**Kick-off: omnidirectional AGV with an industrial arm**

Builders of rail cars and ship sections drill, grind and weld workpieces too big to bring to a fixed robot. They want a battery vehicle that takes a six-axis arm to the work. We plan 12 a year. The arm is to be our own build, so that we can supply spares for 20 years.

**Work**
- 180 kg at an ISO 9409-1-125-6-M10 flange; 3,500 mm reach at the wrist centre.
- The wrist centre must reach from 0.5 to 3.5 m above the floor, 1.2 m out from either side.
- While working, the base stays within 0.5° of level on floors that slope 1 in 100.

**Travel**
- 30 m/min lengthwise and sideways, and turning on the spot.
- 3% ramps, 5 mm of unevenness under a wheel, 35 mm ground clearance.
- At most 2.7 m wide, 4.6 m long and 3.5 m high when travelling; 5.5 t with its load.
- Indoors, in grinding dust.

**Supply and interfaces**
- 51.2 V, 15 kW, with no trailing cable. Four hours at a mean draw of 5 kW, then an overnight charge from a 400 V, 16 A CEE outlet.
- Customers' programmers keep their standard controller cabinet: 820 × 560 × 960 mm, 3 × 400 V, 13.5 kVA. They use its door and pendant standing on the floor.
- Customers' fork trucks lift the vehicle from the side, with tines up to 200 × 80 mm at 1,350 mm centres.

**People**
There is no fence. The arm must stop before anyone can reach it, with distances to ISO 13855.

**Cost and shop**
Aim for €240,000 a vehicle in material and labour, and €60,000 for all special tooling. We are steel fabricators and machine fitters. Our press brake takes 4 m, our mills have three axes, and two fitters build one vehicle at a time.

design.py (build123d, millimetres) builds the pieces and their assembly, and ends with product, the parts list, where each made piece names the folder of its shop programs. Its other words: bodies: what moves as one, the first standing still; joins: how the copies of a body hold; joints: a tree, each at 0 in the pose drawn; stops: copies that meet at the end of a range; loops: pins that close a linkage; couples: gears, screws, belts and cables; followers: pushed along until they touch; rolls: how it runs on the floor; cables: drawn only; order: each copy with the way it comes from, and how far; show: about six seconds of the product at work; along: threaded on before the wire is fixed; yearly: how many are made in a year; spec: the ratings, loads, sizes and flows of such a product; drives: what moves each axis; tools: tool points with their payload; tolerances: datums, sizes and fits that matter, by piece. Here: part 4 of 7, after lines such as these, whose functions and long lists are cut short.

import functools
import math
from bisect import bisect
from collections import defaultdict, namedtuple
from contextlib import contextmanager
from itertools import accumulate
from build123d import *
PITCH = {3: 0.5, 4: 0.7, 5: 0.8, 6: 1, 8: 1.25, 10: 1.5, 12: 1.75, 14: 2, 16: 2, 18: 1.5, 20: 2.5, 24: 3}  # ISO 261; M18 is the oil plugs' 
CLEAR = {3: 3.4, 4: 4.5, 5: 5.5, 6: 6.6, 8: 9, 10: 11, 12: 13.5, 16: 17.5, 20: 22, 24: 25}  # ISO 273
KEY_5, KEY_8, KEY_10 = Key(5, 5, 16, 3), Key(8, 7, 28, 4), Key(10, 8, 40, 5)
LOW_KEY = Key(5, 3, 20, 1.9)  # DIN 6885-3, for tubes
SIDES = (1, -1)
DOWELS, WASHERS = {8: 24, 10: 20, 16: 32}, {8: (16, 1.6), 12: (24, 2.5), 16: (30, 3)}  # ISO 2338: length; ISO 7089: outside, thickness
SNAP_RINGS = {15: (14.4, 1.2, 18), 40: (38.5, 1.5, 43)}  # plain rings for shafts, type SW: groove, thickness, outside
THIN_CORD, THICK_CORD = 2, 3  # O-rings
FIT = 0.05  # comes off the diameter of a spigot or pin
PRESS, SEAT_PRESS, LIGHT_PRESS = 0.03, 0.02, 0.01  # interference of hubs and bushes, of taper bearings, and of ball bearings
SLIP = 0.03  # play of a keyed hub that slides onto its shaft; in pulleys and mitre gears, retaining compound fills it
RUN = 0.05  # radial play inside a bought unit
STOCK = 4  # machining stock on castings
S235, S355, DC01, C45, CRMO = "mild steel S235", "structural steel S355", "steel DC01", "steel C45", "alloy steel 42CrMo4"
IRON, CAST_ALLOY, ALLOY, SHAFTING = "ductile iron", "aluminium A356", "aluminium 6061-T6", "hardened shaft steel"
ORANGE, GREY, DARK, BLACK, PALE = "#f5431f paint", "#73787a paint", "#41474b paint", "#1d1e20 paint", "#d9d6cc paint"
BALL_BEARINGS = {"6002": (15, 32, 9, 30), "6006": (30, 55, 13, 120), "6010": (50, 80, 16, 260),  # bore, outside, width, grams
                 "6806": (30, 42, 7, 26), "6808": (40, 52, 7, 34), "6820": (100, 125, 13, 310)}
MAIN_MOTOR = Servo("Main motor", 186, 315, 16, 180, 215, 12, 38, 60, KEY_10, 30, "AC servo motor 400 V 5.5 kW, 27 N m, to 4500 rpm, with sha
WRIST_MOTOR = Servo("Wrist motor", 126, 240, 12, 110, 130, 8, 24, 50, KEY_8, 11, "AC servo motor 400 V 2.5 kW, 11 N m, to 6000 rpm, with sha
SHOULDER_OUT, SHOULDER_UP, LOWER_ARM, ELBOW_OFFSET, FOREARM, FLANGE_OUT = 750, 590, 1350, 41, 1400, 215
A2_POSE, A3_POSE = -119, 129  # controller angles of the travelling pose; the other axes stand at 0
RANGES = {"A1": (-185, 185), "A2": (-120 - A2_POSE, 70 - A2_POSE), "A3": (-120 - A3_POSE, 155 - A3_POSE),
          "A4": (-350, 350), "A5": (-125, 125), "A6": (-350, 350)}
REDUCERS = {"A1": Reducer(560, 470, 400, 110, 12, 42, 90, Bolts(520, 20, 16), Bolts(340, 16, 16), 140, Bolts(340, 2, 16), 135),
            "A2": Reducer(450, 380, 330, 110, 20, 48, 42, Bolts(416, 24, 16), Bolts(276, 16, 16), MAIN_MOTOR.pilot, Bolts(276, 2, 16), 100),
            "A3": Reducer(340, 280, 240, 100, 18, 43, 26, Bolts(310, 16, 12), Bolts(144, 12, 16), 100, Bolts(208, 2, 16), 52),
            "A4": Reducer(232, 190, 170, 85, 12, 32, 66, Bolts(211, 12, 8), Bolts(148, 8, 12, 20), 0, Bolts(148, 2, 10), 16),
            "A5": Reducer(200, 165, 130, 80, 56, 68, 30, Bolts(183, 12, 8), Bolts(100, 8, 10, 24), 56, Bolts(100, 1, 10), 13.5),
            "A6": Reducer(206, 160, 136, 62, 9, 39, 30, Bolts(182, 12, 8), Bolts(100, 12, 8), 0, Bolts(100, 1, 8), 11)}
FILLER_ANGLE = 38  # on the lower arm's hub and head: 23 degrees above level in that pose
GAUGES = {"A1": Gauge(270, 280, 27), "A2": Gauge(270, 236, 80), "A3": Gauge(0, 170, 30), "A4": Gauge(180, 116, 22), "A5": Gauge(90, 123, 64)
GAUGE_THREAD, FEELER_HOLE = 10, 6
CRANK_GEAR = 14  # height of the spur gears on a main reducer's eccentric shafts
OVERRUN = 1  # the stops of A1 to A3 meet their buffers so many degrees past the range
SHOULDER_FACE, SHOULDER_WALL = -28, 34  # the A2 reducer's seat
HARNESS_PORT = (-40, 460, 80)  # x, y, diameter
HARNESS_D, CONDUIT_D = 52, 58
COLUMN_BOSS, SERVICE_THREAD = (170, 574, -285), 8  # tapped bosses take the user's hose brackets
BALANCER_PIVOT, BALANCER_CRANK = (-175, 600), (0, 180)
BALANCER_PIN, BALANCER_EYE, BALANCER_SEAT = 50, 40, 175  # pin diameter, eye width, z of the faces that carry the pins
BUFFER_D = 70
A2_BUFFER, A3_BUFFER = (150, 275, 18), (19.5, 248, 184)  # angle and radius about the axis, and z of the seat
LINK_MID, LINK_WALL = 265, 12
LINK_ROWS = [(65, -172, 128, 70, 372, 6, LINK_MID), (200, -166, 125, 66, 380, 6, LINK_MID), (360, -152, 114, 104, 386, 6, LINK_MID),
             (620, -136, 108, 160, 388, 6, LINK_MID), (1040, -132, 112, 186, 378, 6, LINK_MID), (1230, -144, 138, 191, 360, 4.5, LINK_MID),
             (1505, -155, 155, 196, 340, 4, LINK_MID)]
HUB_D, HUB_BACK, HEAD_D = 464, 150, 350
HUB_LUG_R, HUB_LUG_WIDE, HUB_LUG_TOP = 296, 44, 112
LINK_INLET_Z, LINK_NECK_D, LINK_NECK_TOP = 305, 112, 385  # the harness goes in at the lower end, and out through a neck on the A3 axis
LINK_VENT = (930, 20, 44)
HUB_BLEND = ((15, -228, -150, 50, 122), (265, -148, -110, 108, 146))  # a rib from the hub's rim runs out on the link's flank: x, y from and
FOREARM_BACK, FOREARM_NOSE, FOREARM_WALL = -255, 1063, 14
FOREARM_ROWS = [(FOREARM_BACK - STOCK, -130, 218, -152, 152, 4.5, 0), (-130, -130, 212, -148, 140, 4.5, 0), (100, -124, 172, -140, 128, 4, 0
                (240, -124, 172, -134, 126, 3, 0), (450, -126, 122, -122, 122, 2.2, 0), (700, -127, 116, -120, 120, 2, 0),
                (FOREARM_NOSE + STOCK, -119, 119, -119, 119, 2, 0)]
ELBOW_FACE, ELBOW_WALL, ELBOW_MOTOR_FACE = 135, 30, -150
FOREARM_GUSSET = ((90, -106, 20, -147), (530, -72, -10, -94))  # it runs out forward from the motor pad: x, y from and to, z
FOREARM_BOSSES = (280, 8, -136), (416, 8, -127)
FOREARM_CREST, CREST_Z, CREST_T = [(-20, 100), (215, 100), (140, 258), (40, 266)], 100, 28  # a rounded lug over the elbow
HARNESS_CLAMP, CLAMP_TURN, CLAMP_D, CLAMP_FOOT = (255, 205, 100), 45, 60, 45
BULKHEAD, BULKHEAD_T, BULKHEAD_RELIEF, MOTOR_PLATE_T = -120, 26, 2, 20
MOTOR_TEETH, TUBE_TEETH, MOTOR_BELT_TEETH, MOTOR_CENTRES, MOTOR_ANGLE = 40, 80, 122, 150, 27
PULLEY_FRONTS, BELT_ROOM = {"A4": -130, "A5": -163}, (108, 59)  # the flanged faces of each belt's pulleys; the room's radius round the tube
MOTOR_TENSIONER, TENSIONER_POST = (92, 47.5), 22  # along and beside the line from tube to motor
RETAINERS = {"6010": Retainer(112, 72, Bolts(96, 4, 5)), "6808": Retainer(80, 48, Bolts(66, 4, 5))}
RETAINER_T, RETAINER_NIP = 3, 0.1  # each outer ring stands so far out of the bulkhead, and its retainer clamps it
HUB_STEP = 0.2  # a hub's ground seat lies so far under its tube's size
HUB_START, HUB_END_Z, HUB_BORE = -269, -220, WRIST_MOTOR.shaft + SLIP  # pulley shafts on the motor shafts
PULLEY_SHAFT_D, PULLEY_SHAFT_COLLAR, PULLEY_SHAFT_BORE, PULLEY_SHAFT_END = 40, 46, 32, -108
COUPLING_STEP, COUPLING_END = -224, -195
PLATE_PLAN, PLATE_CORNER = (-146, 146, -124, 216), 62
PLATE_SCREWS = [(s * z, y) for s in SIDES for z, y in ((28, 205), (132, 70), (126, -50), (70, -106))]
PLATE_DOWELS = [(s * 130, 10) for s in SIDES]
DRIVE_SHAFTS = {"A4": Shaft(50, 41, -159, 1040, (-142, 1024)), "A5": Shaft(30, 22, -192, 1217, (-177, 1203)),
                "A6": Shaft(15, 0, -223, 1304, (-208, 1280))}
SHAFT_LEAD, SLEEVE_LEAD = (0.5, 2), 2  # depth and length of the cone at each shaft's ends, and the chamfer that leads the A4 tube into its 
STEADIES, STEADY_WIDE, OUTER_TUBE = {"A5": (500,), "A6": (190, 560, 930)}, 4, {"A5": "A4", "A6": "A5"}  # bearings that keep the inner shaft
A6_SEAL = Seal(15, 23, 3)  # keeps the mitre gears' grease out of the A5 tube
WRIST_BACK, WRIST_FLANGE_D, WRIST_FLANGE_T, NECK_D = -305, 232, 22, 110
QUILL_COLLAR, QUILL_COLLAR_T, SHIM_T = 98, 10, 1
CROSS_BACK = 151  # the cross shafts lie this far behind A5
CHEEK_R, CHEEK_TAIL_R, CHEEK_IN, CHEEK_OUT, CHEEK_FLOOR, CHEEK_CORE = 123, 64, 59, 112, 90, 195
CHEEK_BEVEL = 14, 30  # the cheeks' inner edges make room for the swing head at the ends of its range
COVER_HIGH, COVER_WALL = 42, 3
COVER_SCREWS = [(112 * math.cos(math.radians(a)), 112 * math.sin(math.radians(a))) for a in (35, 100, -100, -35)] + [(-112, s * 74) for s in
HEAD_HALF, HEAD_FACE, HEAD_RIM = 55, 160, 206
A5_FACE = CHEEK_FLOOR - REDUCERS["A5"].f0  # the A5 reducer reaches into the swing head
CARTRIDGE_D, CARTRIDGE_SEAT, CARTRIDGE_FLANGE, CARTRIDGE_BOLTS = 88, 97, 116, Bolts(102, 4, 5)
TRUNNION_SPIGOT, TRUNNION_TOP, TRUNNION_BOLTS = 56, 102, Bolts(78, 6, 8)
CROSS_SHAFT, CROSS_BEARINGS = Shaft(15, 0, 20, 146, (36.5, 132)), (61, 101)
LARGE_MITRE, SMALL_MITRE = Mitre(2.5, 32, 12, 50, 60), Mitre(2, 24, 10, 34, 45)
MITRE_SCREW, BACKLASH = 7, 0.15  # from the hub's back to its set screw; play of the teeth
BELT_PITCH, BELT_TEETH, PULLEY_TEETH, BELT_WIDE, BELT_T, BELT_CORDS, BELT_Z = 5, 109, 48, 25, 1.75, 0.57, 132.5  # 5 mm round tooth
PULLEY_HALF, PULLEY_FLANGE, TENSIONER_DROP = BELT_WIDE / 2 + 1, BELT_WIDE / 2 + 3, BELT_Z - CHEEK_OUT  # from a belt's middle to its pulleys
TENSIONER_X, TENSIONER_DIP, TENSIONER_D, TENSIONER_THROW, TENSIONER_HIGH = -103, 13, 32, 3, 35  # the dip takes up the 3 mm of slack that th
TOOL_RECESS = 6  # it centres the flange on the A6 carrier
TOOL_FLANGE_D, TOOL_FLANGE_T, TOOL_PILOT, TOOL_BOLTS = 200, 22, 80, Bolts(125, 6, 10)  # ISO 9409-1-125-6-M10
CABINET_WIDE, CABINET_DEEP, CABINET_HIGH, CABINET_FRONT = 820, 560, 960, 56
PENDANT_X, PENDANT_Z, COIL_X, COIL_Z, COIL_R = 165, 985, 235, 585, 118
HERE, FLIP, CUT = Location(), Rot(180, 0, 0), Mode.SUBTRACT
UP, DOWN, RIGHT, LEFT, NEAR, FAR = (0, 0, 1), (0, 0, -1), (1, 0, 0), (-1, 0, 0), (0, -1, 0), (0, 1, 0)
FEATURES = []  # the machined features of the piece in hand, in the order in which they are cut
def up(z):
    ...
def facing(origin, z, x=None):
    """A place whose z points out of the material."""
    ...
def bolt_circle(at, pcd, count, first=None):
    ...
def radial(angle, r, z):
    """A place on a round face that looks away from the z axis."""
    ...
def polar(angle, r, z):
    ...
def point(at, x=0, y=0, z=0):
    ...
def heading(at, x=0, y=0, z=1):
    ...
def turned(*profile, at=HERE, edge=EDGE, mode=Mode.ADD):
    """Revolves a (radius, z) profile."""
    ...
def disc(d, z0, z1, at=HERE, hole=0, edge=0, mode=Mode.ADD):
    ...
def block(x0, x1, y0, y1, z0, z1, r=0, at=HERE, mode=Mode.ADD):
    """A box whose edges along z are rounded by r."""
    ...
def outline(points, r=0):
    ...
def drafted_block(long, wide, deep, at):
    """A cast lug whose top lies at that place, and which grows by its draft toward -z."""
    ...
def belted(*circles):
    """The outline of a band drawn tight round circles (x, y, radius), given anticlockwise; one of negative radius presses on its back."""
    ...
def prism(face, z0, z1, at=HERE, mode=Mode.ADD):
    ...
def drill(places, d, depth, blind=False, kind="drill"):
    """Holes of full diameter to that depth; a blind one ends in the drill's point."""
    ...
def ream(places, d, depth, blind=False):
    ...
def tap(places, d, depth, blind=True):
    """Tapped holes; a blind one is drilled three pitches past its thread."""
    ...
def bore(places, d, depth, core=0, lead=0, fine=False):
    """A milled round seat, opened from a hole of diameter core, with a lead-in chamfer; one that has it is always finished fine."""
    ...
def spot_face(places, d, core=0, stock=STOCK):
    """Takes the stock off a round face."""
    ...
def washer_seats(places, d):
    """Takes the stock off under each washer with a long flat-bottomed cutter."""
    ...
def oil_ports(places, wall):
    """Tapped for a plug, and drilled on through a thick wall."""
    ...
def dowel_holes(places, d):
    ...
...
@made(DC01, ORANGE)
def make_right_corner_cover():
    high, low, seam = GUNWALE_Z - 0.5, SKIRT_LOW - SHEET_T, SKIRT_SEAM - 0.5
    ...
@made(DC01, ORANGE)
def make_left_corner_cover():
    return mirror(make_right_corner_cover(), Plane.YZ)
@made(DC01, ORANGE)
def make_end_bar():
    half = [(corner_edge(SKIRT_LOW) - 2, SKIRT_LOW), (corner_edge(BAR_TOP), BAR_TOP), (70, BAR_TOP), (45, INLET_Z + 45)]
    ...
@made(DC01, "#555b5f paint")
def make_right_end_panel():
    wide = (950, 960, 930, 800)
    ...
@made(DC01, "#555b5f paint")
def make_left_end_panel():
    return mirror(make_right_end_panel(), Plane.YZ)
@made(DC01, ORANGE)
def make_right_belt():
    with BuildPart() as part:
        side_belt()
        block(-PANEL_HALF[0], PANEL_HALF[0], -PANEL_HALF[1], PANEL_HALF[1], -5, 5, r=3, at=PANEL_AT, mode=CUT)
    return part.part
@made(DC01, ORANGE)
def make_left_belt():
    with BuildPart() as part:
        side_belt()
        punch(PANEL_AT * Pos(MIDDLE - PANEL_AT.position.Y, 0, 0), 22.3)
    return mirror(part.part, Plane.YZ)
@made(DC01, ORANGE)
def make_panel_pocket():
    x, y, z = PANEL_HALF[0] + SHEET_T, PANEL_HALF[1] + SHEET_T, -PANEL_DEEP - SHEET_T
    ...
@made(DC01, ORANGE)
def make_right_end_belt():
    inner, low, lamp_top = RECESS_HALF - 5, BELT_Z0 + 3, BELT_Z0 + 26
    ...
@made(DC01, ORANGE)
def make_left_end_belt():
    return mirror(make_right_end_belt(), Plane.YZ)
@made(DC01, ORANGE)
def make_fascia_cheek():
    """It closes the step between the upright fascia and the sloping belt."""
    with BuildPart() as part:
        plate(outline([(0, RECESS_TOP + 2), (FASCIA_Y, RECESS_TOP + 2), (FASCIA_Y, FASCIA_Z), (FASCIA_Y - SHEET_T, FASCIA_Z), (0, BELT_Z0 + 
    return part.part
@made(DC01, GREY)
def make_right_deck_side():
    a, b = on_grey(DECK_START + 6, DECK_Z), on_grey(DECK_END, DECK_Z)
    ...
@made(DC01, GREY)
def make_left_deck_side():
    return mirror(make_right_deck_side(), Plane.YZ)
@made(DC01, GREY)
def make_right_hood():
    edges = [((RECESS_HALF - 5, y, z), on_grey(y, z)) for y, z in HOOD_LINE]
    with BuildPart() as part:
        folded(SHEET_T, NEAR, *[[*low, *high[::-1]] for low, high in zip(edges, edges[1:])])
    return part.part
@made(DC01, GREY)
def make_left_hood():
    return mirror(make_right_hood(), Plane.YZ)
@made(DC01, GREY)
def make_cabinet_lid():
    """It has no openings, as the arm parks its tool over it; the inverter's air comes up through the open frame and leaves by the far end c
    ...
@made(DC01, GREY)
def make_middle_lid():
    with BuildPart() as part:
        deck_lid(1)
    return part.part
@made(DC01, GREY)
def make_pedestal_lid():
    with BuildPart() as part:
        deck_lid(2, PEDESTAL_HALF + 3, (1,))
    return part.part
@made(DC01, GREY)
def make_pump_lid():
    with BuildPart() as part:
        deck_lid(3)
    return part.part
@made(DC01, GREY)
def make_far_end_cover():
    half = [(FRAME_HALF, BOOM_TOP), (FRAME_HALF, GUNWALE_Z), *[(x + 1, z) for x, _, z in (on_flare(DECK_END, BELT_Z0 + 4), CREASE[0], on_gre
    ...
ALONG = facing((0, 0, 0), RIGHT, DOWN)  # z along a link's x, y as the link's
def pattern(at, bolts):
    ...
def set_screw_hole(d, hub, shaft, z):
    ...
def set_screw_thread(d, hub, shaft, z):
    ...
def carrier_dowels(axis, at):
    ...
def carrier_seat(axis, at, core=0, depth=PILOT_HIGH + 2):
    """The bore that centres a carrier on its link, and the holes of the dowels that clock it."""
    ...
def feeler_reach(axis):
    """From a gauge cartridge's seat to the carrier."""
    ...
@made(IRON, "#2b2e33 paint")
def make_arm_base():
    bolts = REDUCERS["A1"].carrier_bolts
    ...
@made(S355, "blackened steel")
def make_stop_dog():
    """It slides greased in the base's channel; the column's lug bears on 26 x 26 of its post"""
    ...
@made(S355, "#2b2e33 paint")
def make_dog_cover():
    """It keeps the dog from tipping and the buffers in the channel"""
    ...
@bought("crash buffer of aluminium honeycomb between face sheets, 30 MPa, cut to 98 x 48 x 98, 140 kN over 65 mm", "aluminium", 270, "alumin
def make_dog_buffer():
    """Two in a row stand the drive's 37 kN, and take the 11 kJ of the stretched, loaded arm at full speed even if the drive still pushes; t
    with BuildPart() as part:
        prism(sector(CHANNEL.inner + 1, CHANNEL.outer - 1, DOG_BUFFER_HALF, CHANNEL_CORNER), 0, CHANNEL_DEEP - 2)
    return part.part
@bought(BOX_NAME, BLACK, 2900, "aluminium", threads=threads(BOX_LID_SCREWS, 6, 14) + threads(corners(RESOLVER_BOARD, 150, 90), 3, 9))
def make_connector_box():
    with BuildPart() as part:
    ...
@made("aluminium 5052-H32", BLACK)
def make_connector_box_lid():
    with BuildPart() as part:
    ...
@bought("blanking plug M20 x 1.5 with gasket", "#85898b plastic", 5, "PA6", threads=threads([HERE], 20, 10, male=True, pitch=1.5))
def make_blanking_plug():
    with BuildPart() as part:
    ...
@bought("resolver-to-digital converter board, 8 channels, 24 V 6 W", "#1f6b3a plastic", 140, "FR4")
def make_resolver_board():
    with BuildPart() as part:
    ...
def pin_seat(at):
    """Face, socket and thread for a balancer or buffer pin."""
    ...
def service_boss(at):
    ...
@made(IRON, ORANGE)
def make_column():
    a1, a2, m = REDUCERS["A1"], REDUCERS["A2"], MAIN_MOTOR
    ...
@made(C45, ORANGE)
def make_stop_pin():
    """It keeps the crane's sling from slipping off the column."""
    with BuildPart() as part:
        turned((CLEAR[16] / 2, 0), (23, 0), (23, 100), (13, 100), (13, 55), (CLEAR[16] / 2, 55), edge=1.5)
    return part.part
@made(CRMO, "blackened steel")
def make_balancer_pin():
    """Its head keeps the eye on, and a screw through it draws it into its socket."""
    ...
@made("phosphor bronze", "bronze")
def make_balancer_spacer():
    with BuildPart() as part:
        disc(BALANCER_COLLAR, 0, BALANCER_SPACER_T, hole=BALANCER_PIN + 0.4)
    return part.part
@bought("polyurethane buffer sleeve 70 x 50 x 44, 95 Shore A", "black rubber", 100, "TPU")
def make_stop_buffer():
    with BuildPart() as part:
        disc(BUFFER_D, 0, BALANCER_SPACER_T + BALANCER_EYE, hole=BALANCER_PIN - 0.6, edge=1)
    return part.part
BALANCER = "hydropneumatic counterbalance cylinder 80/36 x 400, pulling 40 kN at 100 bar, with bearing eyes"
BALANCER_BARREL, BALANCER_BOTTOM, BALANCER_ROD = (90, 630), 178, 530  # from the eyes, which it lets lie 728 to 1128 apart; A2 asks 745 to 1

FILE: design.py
@bought(BALANCER, BLACK, 36000)
def make_balancer_barrel():
    start, end = BALANCER_BARREL
    with BuildPart() as part:
        disc(84, -BALANCER_EYE / 2, BALANCER_EYE / 2)
        block(0, start + 5, -30, 30, -BALANCER_EYE / 2, BALANCER_EYE / 2)
        turned((0, start), (55, start), (70, start + 25), (70, end - 90), (50, end - 60), (50, end), (0, end), at=ALONG, edge=3)
        disc(80 + 2 * RUN, BALANCER_BOTTOM, end - 12, ALONG, mode=CUT)
        disc(36 + 2 * RUN, BALANCER_BOTTOM, end, ALONG, mode=CUT)
        drill(up(BALANCER_EYE / 2), BALANCER_PIN, BALANCER_EYE)
    return part.part


@bought(BALANCER, "chrome", 6500)
def make_balancer_rod():
    with BuildPart() as part:
        disc(84, -BALANCER_EYE / 2, BALANCER_EYE / 2)
        disc(36, -BALANCER_ROD, -30, ALONG)
        disc(80, -BALANCER_ROD - 20, -BALANCER_ROD + 20, ALONG)
        drill(up(BALANCER_EYE / 2), BALANCER_PIN, BALANCER_EYE)
    return part.part


# ======== Arm: lower arm ========
HUB_FACE, HEAD_SEAT = SHOULDER_FACE + REDUCERS["A2"].f1, ELBOW_FACE + REDUCERS["A3"].f1
ELBOW = Pos(LOWER_ARM, 0, 0)
GAUGE_SEAT = up(SHOULDER_FACE) * radial(*GAUGES["A2"])
HUB_PORTS = [radial(angle, HUB_D / 2, SHOULDER_FACE + REDUCERS["A2"].long + 10) for angle in (150, FILLER_ANGLE)]  # drain and filler
HEAD_PORTS = [ELBOW * radial(angle, HEAD_D / 2, ELBOW_FACE + REDUCERS["A3"].long + 12) for angle in (270, FILLER_ANGLE)]
HUB_LUG_LEAD = math.degrees(math.asin((BUFFER_D + HUB_LUG_WIDE) / 2 / A2_BUFFER[1])) + OVERRUN
HUB_LUGS = [A2_BUFFER[0] + A2_POSE + end + s * HUB_LUG_LEAD for end, s in zip(RANGES["A2"], (-1, 1))]


@functools.cache
def lower_arm_form():
    with BuildPart() as part:
        add(body(LINK_ROWS, start=(25, "flat"), end=(155, "z")))
        turned((0, HUB_FACE - STOCK), (HUB_D / 2 - 3, HUB_FACE - STOCK), (HUB_D / 2, 90), (HUB_D / 2 - 8, HUB_BACK - 22), (HUB_D / 2 - 40, HUB_BACK - 8), (0, HUB_BACK - 8))
        turned((0, HEAD_SEAT - STOCK), (HEAD_D / 2 - 3, HEAD_SEAT - STOCK), (HEAD_D / 2, LINK_MID), (HEAD_D / 2 - 30, LINK_MID + 25), (0, LINK_MID + 25), at=ELBOW)
        turned((0, 100), (50, 100), (44, BALANCER_SEAT + STOCK), (0, BALANCER_SEAT + STOCK), at=Pos(*BALANCER_CRANK, 0))
        disc(44, -20, 0, GAUGE_SEAT)
        loft([Plane.YZ.offset(x) * outline([(y0, z0), (y1, z0), (y1, z1), (y0, z1)], 0.4 * (z1 - z0)) for x, y0, y1, z0, z1 in HUB_BLEND], ruled=True)
        turned((0, LINK_INLET_Z), (LINK_NECK_D / 2 + 4, LINK_INLET_Z), (LINK_NECK_D / 2, LINK_NECK_TOP), (0, LINK_NECK_TOP), at=ELBOW, edge=0)
        for angle in HUB_LUGS:  # A2 stop lugs
            drafted_block(90, HUB_LUG_WIDE, HUB_LUG_TOP - HUB_FACE - 2, polar(angle, HUB_LUG_R - 45, HUB_FACE + 2) * FLIP)
    return part.part


@functools.cache
def lower_arm_core():
    a2, a3 = REDUCERS["A2"], REDUCERS["A3"]
    with BuildPart() as part:
        add(body(LINK_ROWS, LINK_WALL, start=(25, "flat"), end=(155, "z")))
        disc(HUB_D - 10, 0, HUB_BACK - 26, mode=CUT)
        disc(HEAD_D - 10, 0, LINK_MID + 4, ELBOW, mode=CUT)
        disc(HARNESS_PORT[2], 320, 430, ELBOW)
        disc(HARNESS_PORT[2], 20, 100, up(LINK_INLET_Z) * ALONG)
        turned((0, 130), (LINK_VENT[2] / 2 - 2, 130), (LINK_VENT[2] / 2 + 2, 230), (0, 230), at=Pos(*LINK_VENT[:2], 0))
        disc(a2.body - 2 * STOCK, HUB_FACE - 50, SHOULDER_FACE + a2.long + CRANK_GEAR + 6)
        disc(a3.body - 2 * STOCK, HEAD_SEAT - 50, ELBOW_FACE + a3.long + CRANK_GEAR + 6, ELBOW)
    return part.part


@made(IRON, ORANGE)
def make_lower_arm():
    with BuildPart() as part:
        add(lower_arm_form())
        add(lower_arm_core(), mode=CUT)
        for seat, r in ((up(HUB_FACE) * FLIP, REDUCERS["A2"]), (ELBOW * up(HEAD_SEAT) * FLIP, REDUCERS["A3"])):
            spot_face(seat, r.flange + 20, core=r.body - 10)
            bore(seat, r.body, r.long - r.f1 + 3, core=r.body - 2 * STOCK, lead=1)
            tap(pattern(seat, r.case_bolts), r.case_bolts.d, 2 * r.case_bolts.d)
        pin_seat(Pos(*BALANCER_CRANK, BALANCER_SEAT))
        tap(GAUGE_SEAT, GAUGE_THREAD, 10)
        drill(GAUGE_SEAT, FEELER_HOLE, GAUGES["A2"].r - REDUCERS["A2"].body / 2 + 1)
        oil_ports(HUB_PORTS, (HUB_D - REDUCERS["A2"].body) / 2 + STOCK + 1)
        oil_ports(HEAD_PORTS, (HEAD_D - REDUCERS["A3"].body) / 2 + STOCK + 1)
    return part.part


@functools.cache
def make_gauge_cartridge(axis):
    """Under its cap a dial gauge screws on, and pushes the sprung feeler onto the carrier."""
    cap = [(22, 0), (24, 22), (16, 34), (0, 36)] if axis == "A2" else [(7, 0), (7, 8), (0, 8)]
    r, feeler, tip = GAUGE_THREAD / 2, FEELER_HOLE / 2 - 0.5, 1 - feeler_reach(axis)
    with BuildPart() as part:
        turned((0, tip), (feeler, tip + 2), (feeler, -7), (r, -7), (r, 0), *cap)
    return part.part

def put_gauge(axis, on, case_at):
    piece = "Gauge cartridge" if axis == "A2" else f"{axis} gauge cartridge"
    PIECES[piece] = {"bought": f"mastering gauge cartridge M10 with cap, feeler {feeler_reach(axis):g} long", "material": "steel", "grams": 45 if axis == "A2" else 25,
                     "finish": "#e8e4da plastic", "threads": threads([HERE], GAUGE_THREAD, 7, male=True)}
    put(piece, on, case_at * radial(*GAUGES[axis]), travel=feeler_reach(axis) + 5)


# ======== Arm: forearm ========
A3_AXIS = Pos(0, ELBOW_OFFSET, 0)
A3_MOTOR_SEAT = A3_AXIS * up(ELBOW_MOTOR_FACE) * FLIP
BELT_SIDES = dict(zip(PULLEY_FRONTS, SIDES))
BELT_LINES = {axis: Rot(0, 0, 90 + side * MOTOR_ANGLE) for axis, side in BELT_SIDES.items()}  # x from the shafts to each motor
WRIST_MOTOR_AXES = {**{axis: Pos(point(line, MOTOR_CENTRES)) for axis, line in BELT_LINES.items()}, "A6": HERE}
TENSIONER_SEATS = {axis: BELT_LINES[axis] * Pos(MOTOR_TENSIONER[0], side * MOTOR_TENSIONER[1], PULLEY_FRONTS[axis] - PULLEY_FLANGE + TENSIONER_DROP) * FLIP for axis, side in BELT_SIDES.items()}
CLAMP_AT = Pos(HARNESS_CLAMP) * Rot(0, CLAMP_TURN, 0)
CLAMP_SCREW = facing((CLAMP_FOOT, -CLAMP_D / 2, 0), FAR)
CLAMP_SEAT, SERVICE_SEATS = CLAMP_AT * CLAMP_SCREW, [Pos(boss) * FLIP for boss in FOREARM_BOSSES]
PLATE_HOLES, PLATE_PINS = ([Pos(x, y, 0) for x, y in centres] for centres in (PLATE_SCREWS, PLATE_DOWELS))
A3_BUFFER_SEAT, PLATE_BACK = A3_AXIS * polar(*A3_BUFFER), FOREARM_BACK - MOTOR_PLATE_T
BULKHEAD_PADS = {number: [ALONG * WRIST_MOTOR_AXES[axis] * up(BULKHEAD + RETAINER_NIP) * FLIP for axis in axes] for number, axes in (("6010", ["A6"]), ("6808", BELT_LINES))}


def belt_room():
    """The outline of the room round both motor belts."""
    return belted((0, 0, BELT_ROOM[0]), *[(*point(WRIST_MOTOR_AXES[axis])[:2], BELT_ROOM[1]) for axis in ("A5", "A4")])


@functools.cache
def forearm_form():
    with BuildPart() as part:
        add(body(FOREARM_ROWS))
        turned((0, 0), (166, 0), (158, ELBOW_FACE + STOCK), (0, ELBOW_FACE + STOCK), at=A3_AXIS)
        loft([outline([(-125, -120), (190, -110), (150, 150), (-125, 160)], 20),
              up(ELBOW_MOTOR_FACE - STOCK) * outline([(-104, -112), (100, -108), (100, 142), (-104, 142)], 12)], ruled=True)  # motor pad
        extrude(outline([(-250, 170), (60, 150), (30, 218), (-165, 260), (-185, 278), (-250, 278)], 14), 18, both=True, taper=1.5)  # lifting rib
        extrude(up(CREST_Z) * outline(FOREARM_CREST, 45), CREST_T / 2, both=True, taper=1.5)
        turned((0, 0), (34, 0), (14, 52), (0, 52), at=facing((-10, -112, 60), NEAR))  # boss that the arm rests on for shipping
        turned((0, -A3_BUFFER[2]), (50, -A3_BUFFER[2]), (42, STOCK), (21, STOCK), (19, -36), (0, -36), at=A3_BUFFER_SEAT)
        disc(28, -62, 0, CLAMP_SEAT)
        loft([Face(Wire.make_polygon([(x, y0 - 4, 0), (x, y0, z), (x, y1, z + 12), (x, y1 + 4, 0)])) for x, y0, y1, z in FOREARM_GUSSET], ruled=True)
        for at in SERVICE_SEATS:
            service_boss(at)
    return part.part


@functools.cache
def forearm_core():
    with BuildPart() as part:
        add(body(FOREARM_ROWS, FOREARM_WALL))
        block(BULKHEAD + BULKHEAD_T, FOREARM_NOSE - 75, -200, 250, -200, 200, mode=Mode.INTERSECT)
        disc(300, ELBOW_FACE - ELBOW_WALL - STOCK, 200, A3_AXIS, mode=CUT)
        block(-110, 110, -110, 110, -200, ELBOW_MOTOR_FACE + 34, at=A3_AXIS, mode=CUT)
        disc(MAIN_MOTOR.pilot - 2 * STOCK, ELBOW_MOTOR_FACE - 60, 0, A3_AXIS)
        disc(REDUCERS["A4"].body - 2 * STOCK, FOREARM_NOSE - 90, FOREARM_NOSE + 70, ALONG)
        prism(belt_room(), FOREARM_BACK - 60, BULKHEAD + BULKHEAD_RELIEF, ALONG)
        for number, pads in BULKHEAD_PADS.items():
            disc(RETAINERS[number].d - 2, -BULKHEAD_RELIEF, STOCK, pads, mode=CUT)
        for seat in TENSIONER_SEATS.values():
            foot = seat.position.Z - BULKHEAD - BULKHEAD_RELIEF
            turned((0, foot), (TENSIONER_POST / 2 + 3, foot), (TENSIONER_POST / 2, STOCK), (0, STOCK), at=ALONG * seat, edge=0, mode=CUT)
        disc(66, BULKHEAD - 20, 0, ALONG)
    return part.part


@made(CAST_ALLOY, ORANGE)
def make_forearm():
    a3, a4, m = REDUCERS["A3"], REDUCERS["A4"], MAIN_MOTOR
    nose, back = ALONG * up(FOREARM_NOSE), ALONG * up(FOREARM_BACK)
    with BuildPart() as part:
        add(forearm_form())
        add(forearm_core(), mode=CUT)
        spot_face(A3_AXIS * up(ELBOW_FACE), 350, stock=12)
        carrier_seat("A3", A3_AXIS * up(ELBOW_FACE), depth=ELBOW_WALL + STOCK + 1)
        pin_seat(A3_BUFFER_SEAT)
        spot_face(Pos(0, 15, ELBOW_MOTOR_FACE) * FLIP, 336, core=100)
        bore(A3_MOTOR_SEAT, m.pilot, 35, core=m.pilot - 2 * STOCK, lead=1)
        washer_seats(pattern(A3_AXIS * up(ELBOW_FACE - ELBOW_WALL) * FLIP, a3.carrier_bolts), WASHERS[16][0] + 2)
        drill(pattern(A3_AXIS * up(ELBOW_FACE), a3.carrier_bolts), CLEAR[16], ELBOW_WALL)
        tap(bolt_circle(A3_MOTOR_SEAT, m.pcd, 4), m.screw, 23)
        spot_face(nose, 250, core=a4.body - 10)
        bore(nose, a4.body, a4.long - a4.f1 + 3, core=a4.body - 2 * STOCK, lead=1)
        tap(pattern(nose, a4.case_bolts), 8, 20)
        spot_face(back * Pos(0, 44, 0) * FLIP, 420, core=180)
        for (number, pads), core in zip(BULKHEAD_PADS.items(), (66, 0)):
            retainer, (seat, depth) = RETAINERS[number], bearing_seat(number, -RETAINER_NIP)
            spot_face(pads, retainer.d + 2, core=core)
            bore(pads, seat - SEAT_PRESS, depth, core=core, lead=1)  # tighter, as the aluminium grows more than the ring
            bore([at * up(-depth) for at in pads], retainer.hole, 7, core=core)
            tap([hole for at in pads for hole in pattern(at, retainer.screws)], retainer.screws.d, 15)
        spot_face([ALONG * at for at in TENSIONER_SEATS.values()], TENSIONER_POST + 5)
        tap([ALONG * at * TENSIONER_SCREW for at in TENSIONER_SEATS.values()], 6, 24)
        dowel_holes([back * pin * FLIP for pin in PLATE_PINS], 8)
        tap([back * hole * FLIP for hole in PLATE_HOLES], 8, 20)
        tap(CLAMP_SEAT, 8, 16)
        tap(SERVICE_SEATS, SERVICE_THREAD, 10)
    return part.part


@bought("rubber-lined cable clamp DIN 3016, 54 x 20", "black rubber", 55)
def make_harness_clamp():
    """Takes the harness's pull off the plugs of the forearm's motors."""
    with BuildPart() as part:
        disc(CLAMP_D, -10, 10, hole=CLAMP_D - 6)
        block(2, CLAMP_FOOT + 12, -CLAMP_D / 2, 3 - CLAMP_D / 2, -10, 10)
        drill(CLAMP_SCREW * up(3), CLEAR[8], 3)
    return part.part


@bought("split clamping cable grommet 80 x 52 x 24, with a swivel cuff for the conduit", "black rubber", 90, "rubber")
def make_harness_grommet():
    """It grips the harness, so that twist and weight stop here"""
    with BuildPart() as part:
        disc(HARNESS_PORT[2] + 1.2, -12, 12, hole=HARNESS_D, edge=2)
    return part.part


@made(ALLOY, ORANGE)
def make_motor_plate():
    m = WRIST_MOTOR
    with BuildPart() as part:
        block(*PLATE_PLAN, 0, MOTOR_PLATE_T, r=PLATE_CORNER)
        bore([axis * FLIP for axis in WRIST_MOTOR_AXES.values()], m.pilot, MOTOR_PLATE_T, core=m.pilot - 4, lead=0.5)
        tap([hole for axis in WRIST_MOTOR_AXES.values() for hole in bolt_circle(axis * FLIP, m.pcd, 4)], m.screw, MOTOR_PLATE_T, blind=False)
        drill([hole * FLIP for hole in PLATE_HOLES], CLEAR[8], MOTOR_PLATE_T)
        ream([pin * FLIP for pin in PLATE_PINS], 8, MOTOR_PLATE_T)
    return part.part


def bearing_retainer(number):
    """It clamps a bearing's outer ring against its shoulder in the bulkhead"""
    r = RETAINERS[number]
    disc(r.d, 0, RETAINER_T, hole=r.hole)
    disc(CLEAR[r.screws.d], 0, RETAINER_T, pattern(HERE, r.screws), mode=CUT)


@made(S235, "zinc steel")
def make_large_retainer():
    with BuildPart() as part:
        bearing_retainer("6010")
    return part.part


@made(S235, "zinc steel")
def make_small_retainer():
    with BuildPart() as part:
        bearing_retainer("6808")
    return part.part


PULLEY_SHAFT_RING = BULKHEAD + BALL_BEARINGS["6808"][2] + FIT


def pulley_shaft(axis):
    """A sleeve keyed to the motor's shaft. A shoulder and a snap ring hold its nose in a bearing of the bulkhead"""
    r, collar, inside, front = PULLEY_SHAFT_D / 2, PULLEY_SHAFT_COLLAR / 2, PULLEY_SHAFT_BORE / 2, PULLEY_FRONTS[axis]
    turned((HUB_BORE / 2, HUB_START), (r, HUB_START), (r, front), (collar, front), (collar, BULKHEAD - 2), (r + 1, BULKHEAD), (r, BULKHEAD),
           (r, PULLEY_SHAFT_END), (inside, PULLEY_SHAFT_END), (inside, HUB_END_Z), (HUB_BORE / 2, HUB_END_Z))
    snap_groove(PULLEY_SHAFT_D, PULLEY_SHAFT_RING)
    keyway(WRIST_MOTOR.key, WRIST_MOTOR.shaft, HUB_START, HUB_END_Z)
    keyseat(LOW_KEY, PULLEY_SHAFT_D, front - PULLEY_FLANGE)


@made(CRMO, "steel")
def make_a4_pulley_shaft():
    with BuildPart() as part:
        pulley_shaft("A4")
    return part.part


@made(CRMO, "steel")
def make_a5_pulley_shaft():
    with BuildPart() as part:
        pulley_shaft("A5")
    return part.part

TUBE_BEARINGS = {"A4": ("6010", BULKHEAD), "A5": ("6806", DRIVE_SHAFTS["A4"].start)}  # with where each stands
TUBE_SPACERS = {axis: (DRIVE_SHAFTS[axis].d, outside, TUBE_BEARINGS[axis][1] - PULLEY_FRONTS[axis]) for axis, outside in (("A4", 55), ("A5", 32))}
PULLEY_SEATS = {axis: (DRIVE_SHAFTS[axis].d - HUB_STEP, DRIVE_SHAFTS[axis].start, PULLEY_FRONTS[axis] + 1) for axis in BELT_LINES}  # diameter, start and end
PINION_SEAT = DRIVE_SHAFTS["A5"].d - HUB_STEP, FOREARM - CROSS_BACK - LARGE_MITRE.back, DRIVE_SHAFTS["A5"].end


def mitre_cones(g):
    """(radius, z) of a mitre gear's tips and of its rim's foot at the heel, and the scale of both at the toe."""
    pitch, lean = g.module * g.teeth / 2, math.sqrt(0.5)
    return *[(pitch + h * lean, pitch - h * lean) for h in (0.95 * g.module, -2 * g.module)], 1 - g.wide * lean / pitch


def mitre_face(g):
    """From a mitre gear's apex to its front face."""
    _, root, toe = mitre_cones(g)
    return root[1] * toe


A6_SHAFT_RING = FOREARM - CROSS_BACK + mitre_face(SMALL_MITRE) - SNAP_RINGS[DRIVE_SHAFTS["A6"].d][1]  # the stop of the shaft's mitre gear


def key_of(d):
    """The key of a wrist shaft of that diameter."""
    return KEY_5 if d == CROSS_SHAFT.d else LOW_KEY


def tube_seat(axis):
    """Diameter, start and end of the ground bore for the next shaft's bearing or seal."""
    shaft, (outside, wide) = DRIVE_SHAFTS[axis], bearing_seat("6806")
    return (outside, shaft.start, shaft.start + wide) if axis == "A4" else (A6_SEAL.outside, shaft.end - A6_SEAL.wide, shaft.end)


def shaft_leads(axis):
    """The (radius, z) lines of the cones that lead a shaft's two ends into bearings, seal and hubs."""
    shaft, (deep, long) = DRIVE_SHAFTS[axis], SHAFT_LEAD
    r = shaft.d / 2
    return [(r - deep, shaft.start), (r, shaft.start + long)], [(r, shaft.end - long), (r - deep, shaft.end)]


def drive_shaft(axis, *seats):
    """Each bearing slips over the hub seat at its own end, and is pressed by little more than its own width."""
    shaft, (rear, front) = DRIVE_SHAFTS[axis], shaft_leads(axis)
    stock = dict(type="tube", d=shaft.d, wall=(shaft.d - shaft.bore) / 2) if shaft.bore else dict(type="round", d=shaft.d)
    FEATURES.append(dict(kind="section", section=stock, span=(shaft.start, shaft.end)))
    turned((shaft.bore / 2, shaft.start), *rear, *front, (shaft.bore / 2, shaft.end), edge=0)
    for seat, *span in seats:
        disc(shaft.d + 1, *span, hole=seat, mode=CUT)
    if shaft.bore:
        disc(*tube_seat(axis), mode=CUT)
    keyseat(key_of(shaft.d), shaft.d, *shaft.keys)


@made(SHAFTING, "ground steel")
def make_a4_drive_tube():
    with BuildPart() as part:
        drive_shaft("A4", PULLEY_SEATS["A4"])
    return part.part


@made(SHAFTING, "ground steel")
def make_a5_drive_tube():
    with BuildPart() as part:
        drive_shaft("A5", PULLEY_SEATS["A5"], PINION_SEAT)
    return part.part


@made(SHAFTING, "ground steel")
def make_a6_drive_shaft():
    with BuildPart() as part:
        drive_shaft("A6")
        snap_groove(DRIVE_SHAFTS["A6"].d, A6_SHAFT_RING)
    return part.part


@functools.cache
def make_steady_ring(axis, inner):
    """A thin sealed ball bearing whose rubber tyre takes up the scatter of the tube's bore; the tyre is drawn squeezed, as part of the outer ring"""
    r, gap = DRIVE_SHAFTS[axis].d / 2, 0 if inner else RUN
    seat = r + SLIP / 2 if inner else (DRIVE_SHAFTS[OUTER_TUBE[axis]].bore + SEAT_PRESS) / 2
    with BuildPart() as part:
        turned((seat, 0), (r + 1 + gap, 0), (r + 1 + gap, 1 - gap), (r + 2 + gap, 1 - gap), (r + 2 + gap, STEADY_WIDE - 1 + gap),
               (r + 1 + gap, STEADY_WIDE - 1 + gap), (r + 1 + gap, STEADY_WIDE), (seat, STEADY_WIDE), edge=0)
    return part.part


def put_steadies(axis, at, shaft, tube):
    """They are fixed on the shaft with retaining compound at the bench, and go into the tube with it."""
    d, outer = DRIVE_SHAFTS[axis].d, OUTER_TUBE[axis]
    parts = (f"{axis} steady outer ring", f"{outer} shaft"), (f"{axis} steady inner ring", f"{axis} shaft")
    for piece, _ in parts:
        PIECES[piece] = {"bought": f"sealed ball bearing {d} x {d + 6} x {STEADY_WIDE} with an NBR tyre of {DRIVE_SHAFTS[outer].bore + 0.3:g}", "material": "bearing steel 100Cr6", "finish": "steel"}
    for z in STEADIES[axis]:
        rings = put_unit(at * up(z), heading(at), DRIVE_SHAFTS[axis].end - z + 10, *parts)
        JOINS.extend([[rings[0], tube, "press"], [rings[1], shaft, "glue"]])


QUILL_FACE, QUILL_END = FOREARM + WRIST_BACK, PINION_SEAT[1] - SHIM_T


@made(C45, "steel")
def make_pinion_quill():
    """It centres the wrist on the A4 carrier, and holds the A5 tube's bearing right behind the bevel pinion"""
    r, collar, (seat, wide) = (REDUCERS["A4"].bore - FIT) / 2, (QUILL_COLLAR - FIT) / 2, bearing_seat("6006")
    start, top = QUILL_FACE - 12, QUILL_FACE + QUILL_COLLAR_T
    with BuildPart() as part:
        turned((24, start), (r, start), (r, QUILL_FACE), (collar, QUILL_FACE), (collar, top), (34, top), (34, QUILL_END), (seat / 2, QUILL_END), (seat / 2, QUILL_END - wide), (24, QUILL_END - wide))
        ring_groove(QUILL_COLLAR, THIN_CORD, QUILL_FACE + QUILL_COLLAR_T / 2)
    return part.part


@bought("ground shim 30 x 37 x 1, chosen to set a mitre pair's backlash", "steel", 3)
def make_pinion_shim():
    with BuildPart() as part:
        disc(37, 0, SHIM_T, hole=DRIVE_SHAFTS["A5"].d + 0.1)
    return part.part


@bought("shim DIN 988, 15 x 21 x 1, chosen to set a mitre pair's backlash", "steel", 1)
def make_gear_shim():
    with BuildPart() as part:
        disc(21, 0, SHIM_T, hole=CROSS_SHAFT.d + 0.1)
    return part.part


@bought("ground spacer ring 15 x 20 x 16", "ground steel", 17)
def make_gear_spacer():
    with BuildPart() as part:
        disc(20, 0, CROSS_BEARINGS[0] - SMALL_MITRE.back, hole=CROSS_SHAFT.d + FIT)
    return part.part


@bought("rigid keyed shaft coupling 24 / 15, 44 x 74", "blackened steel", 670, threads=set_screw_thread(5, 44, DRIVE_SHAFTS["A6"].d, DRIVE_SHAFTS["A6"].keys[0]))
def make_a6_coupling():
    m, shaft = WRIST_MOTOR, DRIVE_SHAFTS["A6"]
    with BuildPart() as part:
        r = (shaft.d - PRESS) / 2
        turned((HUB_BORE / 2, HUB_START), (22, HUB_START), (22, COUPLING_END), (r, COUPLING_END), (r, COUPLING_STEP), (HUB_BORE / 2, COUPLING_STEP))
        keyway(m.key, m.shaft, HUB_START, COUPLING_STEP)
        keyway(KEY_5, shaft.d, COUPLING_STEP, COUPLING_END)
        set_screw_hole(5, 44, shaft.d, shaft.keys[0])
    return part.part


# ======== Arm: wrist ========
def pulley_r(teeth):
    """Over the teeth."""
    return BELT_PITCH * teeth / math.tau - BELT_CORDS


CROSS = Pos(-CROSS_BACK, 0, 0)
CHEEKS = (HERE, FLIP)  # the A5 side and the A6 side
PULLEY_R, CROSS_TOP = pulley_r(PULLEY_TEETH), CROSS_BEARINGS[1] + BALL_BEARINGS["6002"][2]
PULLEY_SPACER = CROSS_SHAFT.d, 18, BELT_Z - PULLEY_FLANGE - CROSS_TOP
TENSIONER_AT, TENSIONER_SCREW = Pos(TENSIONER_X, PULLEY_R + BELT_T + TENSIONER_D / 2 - TENSIONER_DIP, CHEEK_OUT), Pos(TENSIONER_THROW, 0, 0)
# Both mitre rooms hold semi-fluid gear grease, which goes in at one plug and out at the other
NECK_PORTS, SWING_PORTS = [CROSS * radial(90 * s, NECK_D / 2, 0) for s in SIDES], [radial(90 * s, 68, -10) for s in SIDES]
A5_GAUGE_SEAT = up(A5_FACE) * radial(*GAUGES["A5"])


def flange_seats():
    """The side of an end mill faces the flange under the washers, from above and below, in steps that follow the neck."""
    reach, (outer, inner) = WASHERS[12][0] / 2 + 0.5, (point(at) for at in pattern(HERE, REDUCERS["A4"].carrier_bolts)[:2])
    top, x = WRIST_FLANGE_D / 2, WRIST_BACK + WRIST_FLANGE_T + 12
    pocket([facing((x, s * top, 0), (0, s, 0), UP) for s in SIDES], 2 * (outer[0] + reach + 10), 24, top - inner[1] + reach, 10)
    pocket([facing((x, s * (inner[1] - reach), k * outer[0]), (0, s, 0), UP) for s in SIDES for k in SIDES], 2 * (reach + 10), 24, inner[1] - outer[1], 10)


def cheek(inset=0):
    return belted((0, 0, CHEEK_R - inset), (-CROSS_BACK, 0, CHEEK_TAIL_R - inset))


@functools.cache
def wrist_housing_form():
    face, flank = WRIST_BACK + WRIST_FLANGE_T + STOCK, math.degrees(math.acos((CHEEK_TAIL_R - CHEEK_R) / CROSS_BACK))
    bevel = outline([(CHEEK_R - CHEEK_BEVEL[0], CHEEK_IN), (CHEEK_R + 1, CHEEK_IN), (CHEEK_R + 1, CHEEK_IN + CHEEK_BEVEL[1])])
    with BuildPart() as part:
        turned((0, WRIST_BACK - STOCK), (WRIST_FLANGE_D / 2, WRIST_BACK - STOCK), (WRIST_FLANGE_D / 2, face - 8), (WRIST_FLANGE_D / 2 - 16, face),
               (NECK_D / 2 + 3, face), (NECK_D / 2 - 1, face + 60), (NECK_D / 2 - 1, -CROSS_BACK), (24, -100), (22, -87), (0, -87), at=ALONG, edge=0)
        disc(NECK_D, -CHEEK_IN, CHEEK_IN, CROSS)
        for side in CHEEKS:
            prism(cheek(), CHEEK_IN, CHEEK_OUT + STOCK, side)
            for s in SIDES:
                prism(bevel, -190, 190, side * Rot(0, 0, s * flank) * Rot(90, 0, 0), mode=CUT)
    return part.part


@functools.cache
def wrist_housing_core():
    with BuildPart() as part:
        disc(CARTRIDGE_D - 2 * STOCK, -CHEEK_OUT - 30, CHEEK_OUT + 30, CROSS)
        disc(CARTRIDGE_D + 2, WRIST_BACK - 30, -CROSS_BACK - 12, ALONG)
        disc(REDUCERS["A5"].body - 2 * STOCK, CHEEK_IN - 10, CHEEK_OUT + 30)
        disc(110, CHEEK_IN - 10, CHEEK_OUT + 30, FLIP)
        disc(CHEEK_CORE, CHEEK_FLOOR + STOCK, CHEEK_OUT + 30, list(CHEEKS))
    return part.part

@made(CAST_ALLOY, ORANGE)
def make_wrist_housing():
    a5, (support, support_wide) = REDUCERS["A5"], bearing_seat("6820")
    back, nose = ALONG * up(WRIST_BACK) * FLIP, DRIVE_SHAFTS["A6"].end - FOREARM
    with BuildPart() as part:
        add(wrist_housing_form())
        add(wrist_housing_core(), mode=CUT)
        for side, core in zip(CHEEKS, (a5.body - 2 * STOCK, 110)):
            spot_face(side * Pos(-50, 0, CHEEK_OUT), 360, core=90)
            bore(side * up(CHEEK_OUT), a5.flange + 3, CHEEK_OUT - CHEEK_FLOOR, core=core)
            bore(side * CROSS * up(CHEEK_OUT), CARTRIDGE_FLANGE + 2, CHEEK_OUT - CARTRIDGE_SEAT, core=CARTRIDGE_D - 2 * STOCK)
            bore(side * CROSS * up(CARTRIDGE_SEAT), CARTRIDGE_D, CARTRIDGE_SEAT - 20, core=CARTRIDGE_D - 2 * STOCK, lead=1)
            tap(pattern(side * CROSS * up(CARTRIDGE_SEAT), CARTRIDGE_BOLTS), CARTRIDGE_BOLTS.d, 14)
            tap([side * Pos(x, y, CHEEK_OUT) for x, y in COVER_SCREWS], 5, 12)
            tap(side * TENSIONER_AT * TENSIONER_SCREW, 6, 24)
        bore(up(CHEEK_FLOOR), a5.body, CHEEK_FLOOR - CHEEK_IN + 1, core=a5.body - 2 * STOCK, lead=1)
        tap(pattern(up(CHEEK_FLOOR), a5.case_bolts), 8, 20)
        bore(FLIP * up(CHEEK_FLOOR), support, support_wide, core=110, lead=1)
        bore(FLIP * up(CHEEK_FLOOR - support_wide), 118, CHEEK_FLOOR - support_wide - CHEEK_IN + 1, core=110)
        spot_face(back, WRIST_FLANGE_D + 6, core=CARTRIDGE_D)
        bore(back, QUILL_COLLAR, QUILL_COLLAR_T, core=CARTRIDGE_D + 2, lead=1)
        dowel_holes(*carrier_dowels("A4", back))
        bore(ALONG * up(nose - 30) * FLIP, 58, 20 + 1)
        bore(ALONG * up(nose - 9) * FLIP, *bearing_seat("6002"), lead=0.5)
        bore(ALONG * up(nose) * FLIP, 26, 1.5)
        drill(pattern(back, REDUCERS["A4"].carrier_bolts), CLEAR[12], WRIST_FLANGE_T + STOCK)
        flange_seats()
        oil_ports(NECK_PORTS, (NECK_D - CARTRIDGE_D) / 2 + STOCK + 2)
        tap(A5_GAUGE_SEAT, GAUGE_THREAD, 10)
        drill(A5_GAUGE_SEAT, FEELER_HOLE, CHEEK_R - a5.body / 2 + 1)
    return part.part


@made("PA12", ORANGE)
def make_wrist_cover():
    """The domed cover over each belt; rows are (height, inset)."""
    dome = ((0, 0), (18, 2), (31, 8), (39, 18), (COVER_HIGH, 36))
    posts = [Pos(x, y, 0) for x, y in COVER_SCREWS]
    with BuildPart() as room:
        loft([up(z - COVER_WALL * z / COVER_HIGH) * cheek(inset + COVER_WALL) for z, inset in dome])
        disc(19, 0, COVER_HIGH, posts, mode=CUT)
    with BuildPart() as part:
        loft([up(z) * cheek(inset) for z, inset in dome])
        add(room.part, mode=CUT)
        disc(CLEAR[5], 0, COVER_HIGH, posts, mode=CUT)
        disc(11, 8, COVER_HIGH, posts, mode=CUT)
    return part.part


@functools.cache
def swing_head_form():
    with BuildPart() as part:
        turned((0, -HEAD_HALF - STOCK), (66.5, -HEAD_HALF - STOCK), (68, 0), (67, A5_FACE + STOCK), (0, A5_FACE + STOCK))
        extrude(outline([(0, -54), (85, -54), (145, -77), (145, 77), (85, 54), (0, 54)]), HEAD_HALF - 4, both=True, taper=1.5)
        turned((0, 124), (56, 124), (80, 126), (90, 133), (HEAD_RIM / 2, 146), (HEAD_RIM / 2, HEAD_FACE + STOCK), (0, HEAD_FACE + STOCK), at=ALONG, edge=0)
        room = REDUCERS["A5"].body / 2 + 4
        turned((0, A5_FACE + STOCK), (room, A5_FACE + STOCK), (room + 1, HEAD_HALF), (0, HEAD_HALF), edge=0, mode=CUT)
    return part.part


@functools.cache
def swing_head_core():
    with BuildPart() as part:
        turned((0, -30), (29, -30), (29, 39), (23.5, 43), (23.5, 55), (28.5, 63), (28.5, 92), (40, 120), (40, HEAD_FACE + 50), (0, HEAD_FACE + 50), at=ALONG, edge=3)
    return part.part


@made(IRON, ORANGE)
def make_swing_head():
    a5, a6, front = REDUCERS["A5"], REDUCERS["A6"], ALONG * up(HEAD_FACE)
    with BuildPart() as part:
        add(swing_head_form())
        add(swing_head_core(), mode=CUT)
        spot_face(front, HEAD_RIM + 6, core=76)
        bore(front, a6.body, a6.long - a6.f1 + 1, core=80, lead=1)
        bore(ALONG * up(62), BALL_BEARINGS["6006"][1], 22, core=47, fine=True)  # the input shaft's bearing floats in it, led in by the cored cone
        tap(pattern(front, a6.case_bolts), 8, 18)
        drill(pattern(front, a6.case_bolts), 8 - PITCH[8], 30)
        spot_face(up(A5_FACE), a5.body + 6)
        carrier_seat("A5", up(A5_FACE), depth=A5_FACE - 4)
        spot_face(FLIP * up(HEAD_HALF), 142)
        oil_ports(SWING_PORTS, 44)
        bore(FLIP * up(HEAD_HALF), TRUNNION_SPIGOT, HEAD_HALF - 4, lead=1)
        tap(pattern(up(A5_FACE), a5.carrier_bolts), 10, 19)
        tap(pattern(FLIP * up(HEAD_HALF), TRUNNION_BOLTS), 8, 16)
    return part.part


def cross_shaft_bore(low):
    """Inside profile, from the top down to low, with the seats of a cross shaft's two bearings."""
    outside, wide = bearing_seat("6002")
    first, second = CROSS_BEARINGS
    return [(outside / 2, second + wide), (outside / 2, second), (13.5, second), (13.5, first + wide), (outside / 2, first + wide), (outside / 2, low)]


@made(ALLOY, "aluminium")
def make_bearing_cartridge():
    low, r, top = CROSS_BEARINGS[0], (CARTRIDGE_D - FIT) / 2, CARTRIDGE_SEAT + 8
    with BuildPart() as part:
        turned((r, low), (r, CARTRIDGE_SEAT), (CARTRIDGE_FLANGE / 2, CARTRIDGE_SEAT), (CARTRIDGE_FLANGE / 2, top), (22, top), (22, 110), *cross_shaft_bore(low))
        ring_groove(CARTRIDGE_D, THIN_CORD, low + 6)
        drill(pattern(up(top), CARTRIDGE_BOLTS), CLEAR[CARTRIDGE_BOLTS.d], 8)
        pocket(Pos(62, 0, top) * Rot(0, 0, 90), 90, 30, 9, 8)  # flat that clears the A5 reducer
    return part.part


@made(C45, "steel")
def make_trunnion():
    r, spigot, low = BALL_BEARINGS["6820"][0] / 2, (TRUNNION_SPIGOT - FIT) / 2, HEAD_HALF - 6
    with BuildPart() as part:
        turned((spigot, low), (spigot, HEAD_HALF), (r, HEAD_HALF), (r, CHEEK_FLOOR), (r + 3, CHEEK_FLOOR), (r + 3, TRUNNION_TOP),
               (22, TRUNNION_TOP), (22, 110), *cross_shaft_bore(low))
        ring_groove(TRUNNION_SPIGOT, THIN_CORD, low + 3)
        drill(pattern(up(TRUNNION_TOP), TRUNNION_BOLTS), CLEAR[8], TRUNNION_TOP - HEAD_HALF)
    return part.part


@made(CRMO, "steel")
def make_cross_shaft():
    s, low, high = CROSS_SHAFT, CROSS_BEARINGS[0] + BALL_BEARINGS["6002"][2], CROSS_BEARINGS[1]
    with BuildPart() as part:
        turned((0, s.start), (s.d / 2, s.start), (s.d / 2, low), (10, low), (10, high), (s.d / 2, high), (s.d / 2, s.end), (0, s.end))
        keyseat(KEY_5, s.d, *s.keys)
    return part.part


def mitre_gear(g, d, first):
    """A 45 degree bevel gear with its apex at the origin and its hub toward +z; the teeth are those of the back cone."""
    pitch, lean = g.module * g.teeth / 2, math.sqrt(0.5)
    cone, (tip, root, toe), r = pitch / lean, mitre_cones(g), (d + SLIP) / 2
    flank = [(pitch * out / (2 * cone - out), a / lean) for out, a in tooth_flank(g.module, g.teeth / lean, BACKLASH, 3)]
    turned((r, mitre_face(g)), (root[0] * toe, mitre_face(g)), (tip[0] * toe, tip[1] * toe), tip, root, (g.hub / 2, root[1]), (g.hub / 2, g.back), (r, g.back))
    rims = [up(pitch * k) * toothed([(r * k, a) for r, a in flank], g.teeth, first) for k in (0.5, 2)]
    add(Solid.make_loft(rims, ruled=True), mode=Mode.INTERSECT)
    keyway(key_of(d), d, 0, g.back)
    set_screw_hole(5, g.hub, d, g.back - MITRE_SCREW)


MITRES = {"A5 bevel pinion": (LARGE_MITRE, PINION_SEAT[0]), "A5 bevel gear": (LARGE_MITRE, CROSS_SHAFT.d), "A6 bevel gear": (SMALL_MITRE, CROSS_SHAFT.d)}


def mitre_thread(piece):
    g, d = MITRES[piece]
    return set_screw_thread(5, g.hub, d, g.back - MITRE_SCREW)


@bought("hardened mitre gear, module 2.5, 32 teeth, bore ground to 29.8", "blackened steel", 480, threads=mitre_thread("A5 bevel pinion"))
def make_a5_bevel_pinion():
    with BuildPart() as part:
        mitre_gear(LARGE_MITRE, PINION_SEAT[0], (90 - MOTOR_ANGLE) * LARGE_MITRE.teeth / 360)
    return part.part


@bought("hardened mitre gear, module 2.5, 32 teeth, bore 15", "blackened steel", 590, threads=mitre_thread("A5 bevel gear"))
def make_a5_bevel_gear():
    with BuildPart() as part:
        mitre_gear(LARGE_MITRE, CROSS_SHAFT.d, 0.5)
    return part.part


@bought("hardened mitre gear, module 2, 24 teeth, bore 15", "blackened steel", 190, threads=mitre_thread("A6 bevel gear"))
def make_a6_bevel_gear():
    with BuildPart() as part:
        mitre_gear(SMALL_MITRE, CROSS_SHAFT.d, 0.25)
    return part.part


def timing_pulley(teeth, d):
    """Its belt runs about z = 0, and its flange lies toward -z."""
    r = pulley_r(teeth)
    disc(2 * r, -PULLEY_HALF, PULLEY_HALF)
    disc(3.2, -PULLEY_HALF, PULLEY_HALF, bolt_circle(HERE, 2 * r - 1.2, teeth), mode=CUT)
    disc(2 * r + 6, -PULLEY_FLANGE, -PULLEY_HALF)
    bore(FLIP * up(PULLEY_FLANGE), d + SLIP, PULLEY_FLANGE + PULLEY_HALF, lead=0.3)
    keyway(key_of(d), d, -PULLEY_FLANGE, PULLEY_HALF)


def pulley_name(teeth, d):
    return f"steel timing pulley 5M, {teeth} teeth, {BELT_WIDE} mm belt, one flange, bore {d:g} with keyway"


@bought(pulley_name(PULLEY_TEETH, CROSS_SHAFT.d), "steel", 940, threads=set_screw_thread(5, 2 * PULLEY_R - 5, CROSS_SHAFT.d, 0))
def make_pulley():
    with BuildPart() as part:
        timing_pulley(PULLEY_TEETH, CROSS_SHAFT.d)
        set_screw_hole(5, 2 * PULLEY_R + 1, CROSS_SHAFT.d, 0)
    return part.part


@bought(pulley_name(MOTOR_TEETH, PULLEY_SHAFT_D), "steel", 370)
def make_motor_pulley():
    with BuildPart() as part:
        timing_pulley(MOTOR_TEETH, PULLEY_SHAFT_D)
    return part.part


@bought(pulley_name(TUBE_TEETH, PULLEY_SEATS["A4"][0]), "steel", 2320)
def make_a4_pulley():
    with BuildPart() as part:
        timing_pulley(TUBE_TEETH, PULLEY_SEATS["A4"][0])
    return part.part


@bought(pulley_name(TUBE_TEETH, PULLEY_SEATS["A5"][0]), "steel", 2600)
def make_a5_pulley():
    with BuildPart() as part:
        timing_pulley(TUBE_TEETH, PULLEY_SEATS["A5"][0])
    return part.part


def timing_belt(first, roller, second):
    """Round two pulleys (x, y, radius), anticlockwise, with the tensioner's roller (x, y) on its back. Its teeth are left off"""
    for t, mode in ((BELT_T, Mode.ADD), (0, CUT)):
        prism(belted(*[(x, y, r + t) for x, y, r in (first, (*roller, -BELT_T - TENSIONER_D / 2), second)]), -BELT_WIDE / 2, BELT_WIDE / 2, mode=mode)


def belt_name(teeth):
    return f"timing belt 5M, high-torque grade with aramid cords, {BELT_WIDE} wide, endless, {BELT_PITCH * teeth} long, {teeth} teeth"


@bought(belt_name(BELT_TEETH), "black rubber", 50, "rubber", flexible=True)
def make_timing_belt():
    with BuildPart() as part:
        timing_belt((0, 0, PULLEY_R), point(TENSIONER_AT)[:2], (-CROSS_BACK, 0, PULLEY_R))
    return part.part


@bought(belt_name(MOTOR_BELT_TEETH), "black rubber", 56, "rubber", flexible=True)
def make_motor_belt():
    with BuildPart() as part:
        timing_belt((MOTOR_CENTRES, 0, pulley_r(MOTOR_TEETH)), MOTOR_TENSIONER, (0, 0, pulley_r(TUBE_TEETH)))
    return part.part


TENSIONER = "flanged eccentric tension roller 32 x 28 on sealed ball bearings, 3 mm throw, for M6"


@bought(TENSIONER, "steel", 95)
def make_tensioner_hub():
    """A pin spanner turns it into the belt, and its screw clamps it there."""
    with BuildPart() as part:
        disc(20, 0, TENSIONER_HIGH)
        disc(25, 12, 28)
        drill(TENSIONER_SCREW * up(TENSIONER_HIGH), 11, 7)
        drill(TENSIONER_SCREW * up(TENSIONER_HIGH), CLEAR[6], TENSIONER_HIGH)
        drill(Pos(-6.5, 0, TENSIONER_HIGH), 3, 5)
    return part.part


@bought(TENSIONER, "ground steel", 85)
def make_tensioner_roller():
    with BuildPart() as part:
        disc(TENSIONER_D, 7, TENSIONER_HIGH, hole=20 + 2 * RUN)
        disc(TENSIONER_D + 6, TENSIONER_HIGH - 1.5, TENSIONER_HIGH, hole=20 + 2 * RUN)  # keeps the belt on its pulleys
        disc(25 + 2 * RUN, 12 - RUN, 28 + RUN, mode=CUT)
    return part.part


@made(C45, "blackened steel")
def make_tool_flange():
    bolts, rim, t = REDUCERS["A6"].carrier_bolts, REDUCERS["A6"].carrier / 2, TOOL_FLANGE_T
    with BuildPart() as part:
        turned((20, TOOL_RECESS - t), (rim, TOOL_RECESS - t), (rim, -t), (TOOL_FLANGE_D / 2, -t), (TOOL_FLANGE_D / 2, 0), (TOOL_PILOT / 2, 0), (TOOL_PILOT / 2, -8), (20, -8), edge=1)
        drill(pattern(HERE, bolts), CLEAR[bolts.d], t - TOOL_RECESS)
        bore(pattern(HERE, bolts), 14, 9, core=CLEAR[bolts.d])
        tap(pattern(HERE, TOOL_BOLTS), TOOL_BOLTS.d, t - TOOL_RECESS, blind=False)
        ream(Pos(TOOL_BOLTS.pcd / 2, 0, 0), 10, t - TOOL_RECESS)
        ream(*carrier_dowels("A6", HERE), t - TOOL_RECESS)
    return part.part


# ======== Cabinet, controls and supply ========
CABINET = "six-axis robot controller cabinet, 3 x 400 V 13.5 kVA, with drives, safety board and pendant holder"
DOOR_FACE = facing((0, CABINET_FRONT - 4, 0), NEAR, RIGHT)
PENDANT_AT = facing((PENDANT_X, CABINET_FRONT - 12, PENDANT_Z), NEAR, RIGHT)
